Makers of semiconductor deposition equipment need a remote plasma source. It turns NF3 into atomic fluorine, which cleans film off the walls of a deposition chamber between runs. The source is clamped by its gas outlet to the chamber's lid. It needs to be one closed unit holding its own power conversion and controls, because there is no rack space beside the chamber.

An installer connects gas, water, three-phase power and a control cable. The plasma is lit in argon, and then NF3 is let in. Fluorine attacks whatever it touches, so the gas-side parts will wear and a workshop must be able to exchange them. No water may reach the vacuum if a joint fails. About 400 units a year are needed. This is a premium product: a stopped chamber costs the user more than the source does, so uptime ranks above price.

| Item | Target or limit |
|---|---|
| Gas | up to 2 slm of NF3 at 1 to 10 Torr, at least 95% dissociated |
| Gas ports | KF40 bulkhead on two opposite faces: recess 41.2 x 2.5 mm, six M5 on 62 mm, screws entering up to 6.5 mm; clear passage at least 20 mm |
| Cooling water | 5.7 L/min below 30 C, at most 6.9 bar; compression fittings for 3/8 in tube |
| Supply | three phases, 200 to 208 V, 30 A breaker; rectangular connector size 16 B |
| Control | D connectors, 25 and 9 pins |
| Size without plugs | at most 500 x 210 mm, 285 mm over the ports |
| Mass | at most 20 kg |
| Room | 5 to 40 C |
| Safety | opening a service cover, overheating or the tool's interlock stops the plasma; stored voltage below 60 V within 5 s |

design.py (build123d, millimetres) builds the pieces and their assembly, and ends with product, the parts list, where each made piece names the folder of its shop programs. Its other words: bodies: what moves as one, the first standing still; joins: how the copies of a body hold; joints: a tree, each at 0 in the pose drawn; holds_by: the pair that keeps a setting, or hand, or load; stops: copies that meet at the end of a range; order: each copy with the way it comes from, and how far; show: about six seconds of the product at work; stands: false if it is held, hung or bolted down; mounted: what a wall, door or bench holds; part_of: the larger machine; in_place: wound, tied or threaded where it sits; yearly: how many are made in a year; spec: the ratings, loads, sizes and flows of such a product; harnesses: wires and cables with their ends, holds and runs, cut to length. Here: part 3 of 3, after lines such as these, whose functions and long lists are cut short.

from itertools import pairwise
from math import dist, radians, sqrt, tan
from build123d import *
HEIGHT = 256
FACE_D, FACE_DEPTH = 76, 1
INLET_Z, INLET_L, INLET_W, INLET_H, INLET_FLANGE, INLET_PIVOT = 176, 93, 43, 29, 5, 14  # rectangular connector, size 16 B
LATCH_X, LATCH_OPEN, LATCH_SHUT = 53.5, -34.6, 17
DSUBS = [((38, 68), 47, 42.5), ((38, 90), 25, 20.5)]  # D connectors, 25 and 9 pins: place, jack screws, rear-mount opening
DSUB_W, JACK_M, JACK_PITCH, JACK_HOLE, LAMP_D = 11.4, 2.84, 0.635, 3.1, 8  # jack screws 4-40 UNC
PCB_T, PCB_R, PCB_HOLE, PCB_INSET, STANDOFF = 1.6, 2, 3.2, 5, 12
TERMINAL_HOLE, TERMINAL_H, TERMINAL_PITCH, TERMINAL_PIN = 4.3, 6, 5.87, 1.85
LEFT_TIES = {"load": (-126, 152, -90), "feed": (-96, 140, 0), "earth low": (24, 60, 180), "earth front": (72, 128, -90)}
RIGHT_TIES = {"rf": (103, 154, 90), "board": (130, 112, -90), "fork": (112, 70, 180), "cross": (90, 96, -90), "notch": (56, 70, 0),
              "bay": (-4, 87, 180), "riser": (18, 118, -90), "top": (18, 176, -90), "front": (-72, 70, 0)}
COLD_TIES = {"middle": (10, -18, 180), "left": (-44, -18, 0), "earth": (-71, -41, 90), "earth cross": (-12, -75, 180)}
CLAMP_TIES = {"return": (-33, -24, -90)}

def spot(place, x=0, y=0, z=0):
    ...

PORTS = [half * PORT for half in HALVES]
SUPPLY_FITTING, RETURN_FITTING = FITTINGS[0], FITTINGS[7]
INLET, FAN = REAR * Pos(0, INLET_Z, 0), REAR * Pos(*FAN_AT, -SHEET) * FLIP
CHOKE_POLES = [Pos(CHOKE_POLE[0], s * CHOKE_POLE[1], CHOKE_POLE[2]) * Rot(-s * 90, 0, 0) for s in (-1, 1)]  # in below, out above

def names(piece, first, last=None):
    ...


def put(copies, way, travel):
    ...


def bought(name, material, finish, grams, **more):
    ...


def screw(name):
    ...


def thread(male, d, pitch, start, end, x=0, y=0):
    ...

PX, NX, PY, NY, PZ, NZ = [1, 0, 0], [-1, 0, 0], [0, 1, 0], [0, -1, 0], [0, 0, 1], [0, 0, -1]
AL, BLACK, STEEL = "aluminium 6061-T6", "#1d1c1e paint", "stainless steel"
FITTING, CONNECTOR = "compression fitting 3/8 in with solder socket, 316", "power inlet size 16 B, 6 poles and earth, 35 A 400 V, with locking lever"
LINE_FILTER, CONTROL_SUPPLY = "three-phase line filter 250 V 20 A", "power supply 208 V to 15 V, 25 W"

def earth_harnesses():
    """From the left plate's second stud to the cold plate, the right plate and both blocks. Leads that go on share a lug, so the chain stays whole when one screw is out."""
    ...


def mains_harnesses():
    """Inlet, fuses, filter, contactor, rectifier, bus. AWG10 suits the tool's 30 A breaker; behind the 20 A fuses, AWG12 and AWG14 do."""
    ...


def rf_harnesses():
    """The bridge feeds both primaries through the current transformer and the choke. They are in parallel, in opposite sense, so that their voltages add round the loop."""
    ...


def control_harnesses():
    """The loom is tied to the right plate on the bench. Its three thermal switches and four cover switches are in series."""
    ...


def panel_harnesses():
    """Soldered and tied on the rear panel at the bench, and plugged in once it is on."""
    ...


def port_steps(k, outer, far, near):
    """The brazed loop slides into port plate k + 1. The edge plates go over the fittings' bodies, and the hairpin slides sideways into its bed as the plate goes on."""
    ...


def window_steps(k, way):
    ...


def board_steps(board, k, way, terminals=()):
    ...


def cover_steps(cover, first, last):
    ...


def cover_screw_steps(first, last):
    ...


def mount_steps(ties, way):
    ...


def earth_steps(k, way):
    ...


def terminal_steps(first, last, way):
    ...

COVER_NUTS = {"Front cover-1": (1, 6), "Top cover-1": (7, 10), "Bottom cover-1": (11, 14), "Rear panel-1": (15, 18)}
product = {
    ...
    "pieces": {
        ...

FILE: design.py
        "Series choke": bought("planar RF choke 2.2 uH, 30 A rms, 85 A peak, 400 kHz, cooled through its base, 12 W", "aluminium 6061-T6", "aluminium", 200,
                               threads=[{"male": False, "d": 4, "pitch": 0.7, "from": spot(pole), "to": spot(pole, z=-9)} for pole in CHOKE_POLES]),
        "Current transformer": bought("current transformer 1:200, 70 A, 400 kHz", "PBT-GF30 V0", "black plastic", 18),
        "Line filter": bought(LINE_FILTER, "steel DC01", "zinc steel", 430),
        "Filter terminals": bought(LINE_FILTER, "PBT-GF30 V0", "black plastic", 10),
        "Control supply": bought(CONTROL_SUPPLY, "aluminium 5052-H32", "aluminium", 180),
        "Supply terminals": bought(CONTROL_SUPPLY, "PBT-GF30 V0", "black plastic", 10),
        "Fan": bought("fan 60 x 25, 8 to 15 V, 2 W", "PBT-GF30 V0", "black plastic", 60),
        "Inlet housing": bought(CONNECTOR, "aluminium A380", "#8b8e90 paint", 110),
        "Inlet insert": bought(CONNECTOR, "PC V0", "light grey plastic", 80),
        "Latch lever": bought(CONNECTOR, "PA6-GF30", "black plastic", 22),
        "Latch blade": bought(CONNECTOR, "stainless steel 304", STEEL, 6),
        **{name: bought(f"D connector, {pins} pins, with 4-40 nuts", "steel DC01", "zinc steel", 12, threads=[thread(False, JACK_M, JACK_PITCH, 0, -4, s * jacks / 2) for s in (-1, 1)])
           for name, pins, (_, jacks, _) in zip(("Tool connector", "Serial connector"), (25, 9), DSUBS)},
        "Jack screw": bought("jack screw 4-40 UNC, male-female, 5 high", "brass C360", "chrome", 1, threads=[thread(True, JACK_M, JACK_PITCH, 0, -5)]),
        "Lamp": bought("LED panel lamp M8, 2 V 10 mA", "PC", "green plastic", 3, threads=[thread(True, LAMP_D, 0.75, 0, -14)]),
        "Standoff": bought("hexagon standoff M3 x 12, male-female", "brass C360", "brass", 2, threads=[thread(True, 3, 0.5, 0, -5), thread(False, 3, 0.5, STANDOFF, STANDOFF / 2 - 1)]),

        "Board terminal": bought("solder-in screw terminal M4, 50 A", "brass C360", "tin", 2, threads=[thread(False, 4, 0.7, 0, -TERMINAL_H)]),
        "Earth washer": bought("serrated lock washer M4, DIN 6798 A", "stainless steel 304", STEEL, 0.2),
        "Lug washer": bought("spring lock washer M4, DIN 127", "stainless steel 304", STEEL, 0.2),
        "Tie mount": bought("screw-on cable tie mount 19 x 9.5, for M3, heat-stabilised", "PA6 V0", "white plastic", 0.6),
        "Adhesive mount": bought("self-adhesive cable tie mount 12.7 x 12.7", "PA6 V0", "white plastic", 0.5),
        "Edge washer": bought("spring lock washer M4, DIN 127", "stainless steel 304", STEEL, 0.2),
        "Toothed washer": bought("countersunk toothed washer M4, DIN 6798 V", "stainless steel 304", STEEL, 0.1),
        "Seam tape": bought("vinyl adhesive tape 12.7 wide", "PVC", "#19191c plastic", 0.1),
        "Clinch nut": {"bought": "CLINCH M4"},
        **{name: screw(size) for name, size in {
            "Block bolt": "ISO4762 M6x80", "Bolt washer": "ISO7089 M6", "Switch screw": "ISO7045 M3x16", "Stop screw": "ISO7045 M3x16", "Port screw": "ISO4762 M5x35",
            "Edge screw": "ISO7380 M4x12", "Cold plate screw": "ISO4762 M5x16", "MOSFET screw": "ISO7045 M3x12", "Rectifier screw": "ISO4762 M5x20",
            "Board screw": "ISO7045 M3x6", "Igniter screw": "ISO4762 M4x10", "Unit screw": "ISO7045 M4x6", "Earth screw": "ISO7045 M4x8",
            "Terminal screw": "ISO7045 M4x8", "Mount screw": "ISO7045 M3x8",
            "Electrode screw": "ISO7045 M4x6", "Inlet screw": "ISO7045 M4x10", "Side screw": "ISO10642 M6x55", "Cover screw": "ISO10642 M4x16",
            "Inlet nut": "ISO4035 M4", "Fan screw": "ISO4762 M4x35", "Fan nut": "ISO10511 M4", "Lamp nut": "ISO4035 M8x0.75"}.items()},
    },
    "bodies": {"case": ["Plasma block-1"], "latch": ["Latch lever-1", *names("Latch blade", 1, 2)]},
    "joins": [
        # Each loop is silver-brazed and tested in the open. Only the two fittings at its far end, tinned and washed before, are soft-soldered in the plate's pockets
        *[[f"Tee-{k + 1}", tube, "solder"] for k, n in enumerate((2, 1, 4, 3)) for tube in (f"Cooling tube-{n}", f"Hairpin-{k // 2 + 1}")],
        *[[f"Restrictor-{k}", f"Cooling tube-{n}", "solder"] for k, n in ((1, 1), (2, 4))],
        *[[f"Fitting body-{k + 1}", f"Cooling tube-{n}", "solder"] for k, n in enumerate((1, 2, 2, 1, 3, 4, 4, 3))],
        *[[f"Cooling tube-{k + 1}", f"Port plate-{k // 2 + 1}", "glue"] for k in range(4)],  # heat-conducting epoxy, injected after soldering
        *[[f"Ferrules-{k + 1}", tube, "crimp"] for k, tube in enumerate(("Long tube-1", "U-tube-1", "U-tube-1", "U-tube-2", "U-tube-2", "Long tube-1"))],  # swaged by the nut
        *[[f"Primary winding-{k}", f"Ferrite core-{k}", "glue"] for k in (1, 2)],  # varnish
        *[[f"Core pad-{k + 1}", f"Primary winding-{k % 2 + 1}", "glue"] for k in range(4)],  # the pad's own adhesive
        *[[f"Core filler-{k}", f"Primary winding-{k}", "glue"] for k in (1, 2)],
        *[[part, "Power board-1", "solder"] for part in (*names("MOSFET", 1, 4), *names("Board terminal", 1, 4))],
        *[[part, "Fuse board-1", "solder"] for part in names("Board terminal", 5, 10)],
        *[[nut, cover, "press"] for cover, span in COVER_NUTS.items() for nut in names("Clinch nut", *span)],
        *[[mount, "Rear panel-1", "glue"] for mount in names("Adhesive mount", 1, 2)],
        *[[f"Seam tape-{k + 1}", cover, "glue"] for k in range(4) for cover in ("Front cover-1", ("Top cover-1", "Bottom cover-1")[k // 2])],
    ],
    "joints": [{"name": "latch", "type": "hinge", "on": "case", "moves": "latch", "at": spot(INLET, z=INLET_PIVOT), "axis": PX, "range": [LATCH_OPEN, LATCH_SHUT],
                "holds_by": ["Latch lever-1", "Inlet housing-1"]}],  # by its own friction; on a plug, which isn't drawn, it locks past centre
    "stops": [{"joint": "latch", "at": at, "between": ["Latch lever-1", copy]} for at, copy in ((LATCH_OPEN, "Rear panel-1"), (LATCH_SHUT, "Inlet housing-1"))],
    "harnesses": [*earth_harnesses(), *mains_harnesses(), *rf_harnesses(), *control_harnesses(), *panel_harnesses()],
    "order": [
        {"put": ["Plasma block-1"]},
        *[step for k in (1, 2) for step in (
            {"group": f"core {k}", "steps": [{"put": [f"Ferrite core-{k}"]}, {"put": [f"Primary winding-{k}"], "in_place": "wound"},
                                             put([f"Core pad-{k}"], NY, 10), put([f"Core pad-{k + 2}"], PY, 10)]}, put([f"@core {k}"], PY, 50))],
        # Each break ring goes on the lip that centres it
        put(["Break ring-1"], PY, 30), put(["Break O-ring-1"], PY, 30), put(names("Locating bush", 1, 4), PY, 30),
        {"group": "front block", "steps": [{"put": ["Plasma block-2"]}, put(["Break ring-2"], NY, 30), put(["Break O-ring-2"], NY, 30)]}, put(["@front block"], PY, 50),
        *[put(names(piece, k, k + 1), way, 90) for k, way in ((1, NY), (3, PY)) for piece in ("Bolt sleeve", "Bolt washer", "Block bolt")],
        {"put": names("Core filler", 1, 2), "in_place": "poured"},  # under vacuum, with the gap between the blocks taped
        *port_steps(0, PZ, PY, NY), *port_steps(1, NZ, NY, PY),
        *window_steps(1, NY), put(["Light sensor-1"], NY, 25),
        *window_steps(2, PY), put(["Ignition electrode-1"], PY, 25),
        put(["Clamp plate-1"], PY, 30), put(names("Cold plate screw", 7, 12), PY, 25),
        put(["Ignition module-1"], PY, 20), put(["Lug washer-19"], PY, 20), put([*names("Igniter screw", 1, 2), "Electrode screw-1"], PY, 40), *mount_steps(CLAMP_TIES, PY),
        put(["Cold plate-1"], NY, 30), put(names("Cold plate screw", 1, 6), NY, 25),
        *[put(names(piece, 1, 4), NY, 20) for piece in ("MOSFET insulator", "MOSFET", "MOSFET screw")],
        put(["Rectifier-1", "Thermal switch-1", "Contactor-1"], NY, 20), put(["Rectifier screw-1", *names("Unit screw", 9, 10)], NY, 60),
        *mount_steps(COLD_TIES, NY), put(names("Block thermal switch", 1, 2), PX, 20), *earth_steps(4, NY), *earth_steps(5, NX), *earth_steps(6, NX),
        *board_steps("Power board-1", 1, NY, names("Board terminal", 1, 4)), *terminal_steps(1, 2, NY),
        {"group": "left side", "steps": [{"put": ["Left side plate-1"]}, *board_steps("Fuse board-1", 5, PX, names("Board terminal", 5, 10)), *mount_steps(LEFT_TIES, PX),
                                         put(names("Side stop", 1, 2), PX, 20), put(names("Stop screw", 1, 4), PX, 40),
                                         put(["Line filter-1", *names("Filter terminals", 1, 2), "Control supply-1", "Supply terminals-1"], PX, 20),
                                         put(names("Unit screw", 1, 4), PX, 60), *terminal_steps(8, 10, PX)]},
        {"group": "right side", "steps": [{"put": ["Right side plate-1"]}, *board_steps("Control board-1", 9, NX), *mount_steps(RIGHT_TIES, NX),
                                          put(["Current transformer-1", "Series choke-1", *names("Cover switch", 1, 4), *names("Switch plunger", 1, 4)], NX, 20),
                                          put([*names("Unit screw", 5, 8), *names("Switch screw", 1, 8)], NX, 40), *terminal_steps(11, 11, NZ)]},
        *[step for k, side, way in ((0, "@left side", NX), (1, "@right side", PX)) for step in (
            put(names("Spacer", 1, 8)[k::2], way, 20), put([side], way, 60), put(names("Side screw", 1, 8)[k::2], way, 60), *earth_steps(k + 2, (PX, NX)[k]))],
        *terminal_steps(3, 4, NY), *terminal_steps(12, 12, PZ),
        *[{"group": cover[:-2], "steps": cover_steps(cover, *COVER_NUTS[cover])} for cover in ("Front cover-1", "Top cover-1", "Bottom cover-1")],
        {"group": "rear", "steps": [
            *cover_steps("Rear panel-1", *COVER_NUTS["Rear panel-1"]),
            put(["Inlet housing-1", "Inlet insert-1", "Latch lever-1", *names("Latch blade", 1, 2)], NY, 25), put(names("Inlet screw", 1, 4), PY, 20),
            *[{"put": names("Inlet nut", k, k + 1), "path": [[0, -4, 0], [x, 0, 0]]} for k, x in ((1, -15), (3, 15))],
            put(["Tool connector-1", "Serial connector-1"], PY, 15), put(names("Jack screw", 1, 4), NY, 15),
            put(names("Lamp", 1, 3), NY, 20), put(names("Lamp nut", 1, 3), PY, 20),
            put(names("Adhesive mount", 1, 2), PY, 15), put(["Fan-1"], PY, 20), put(names("Fan screw", 1, 4), NY, 40), put(names("Fan nut", 1, 4), PY, 15)]},
        # The rear panel goes on before the covers, and its leads are connected from above and below
        put(["@rear"], NY, 50), *cover_screw_steps(*COVER_NUTS["Rear panel-1"]), *earth_steps(1, PX), *terminal_steps(5, 7, PX),
        put(["@Front cover"], PY, 200), {"put": ["@Top cover"], "path": [[0, -30, 0], [0, 0, 60]]}, put(["@Bottom cover"], NY, 280), *cover_screw_steps(1, 14),
        put(names("Seam tape", 1, 2), PZ, 20), put(names("Seam tape", 3, 4), NZ, 20),
        put(names("U-tube", 1, 2), NY, 20), put(["Long tube-1"], PY, 30),  # through slack nuts, which are then tightened
    ],
    "show": [{"move": {"latch": LATCH_OPEN}, "seconds": 1.5}, {"move": {"latch": LATCH_SHUT}, "seconds": 1.5}, {"light": True, "seconds": 3}],
    "stands": False,
    "mounted": ["Port plate-1"],  # the outlet, clamped to the chamber's lid
    "part_of": "deposition chamber",
    "spec": {
        "size": [188, 445, HEIGHT], "grams": 17200, "volts": 208, "watts": 4000, "bar": 6.9, "mbar": 1.3, "range_c": [5, 40],
        "mates": [[f"Port plate-{k + 1}", "KF40 port", spot(port, z=-FACE_DEPTH), way] for k, (port, way) in enumerate(zip(PORTS, (PZ, NZ)))],
        "vacuum": [*names("Plasma block", 1, 2), *names("Port plate", 1, 2)],
        "wetted": [copy for piece in ("Plasma block", "Port plate", "Port ring", "Break ring", "Window", "Break O-ring", "Port O-ring", "Window O-ring") for copy in names(piece, 1, 2)],
        "meets": ["NF3 plasma", "F2", "Ar"],
        "flows": [{"of": "water", "bar": 6.9, "in": spot(SUPPLY_FITTING, z=11), "out": spot(RETURN_FITTING, z=11), "bore": 7},
                  {"of": "NF3 gas", "bar": 0.013, "in": spot(PORTS[1], z=-8), "out": spot(PORTS[0], z=-8), "bore": 24}],
        "loads": [{"in": "Long tube-1", "bar": 6.9}, {"in": "Cooling tube-1", "bar": 6.9}, {"in": "Hairpin-1", "bar": 6.9},
                  {"on": "Inlet housing-1", "newtons": 150, "way": PY}, {"on": "Inlet housing-1", "newtons": 100, "way": NZ}],  # plugging in; the cable's pull
    },
}
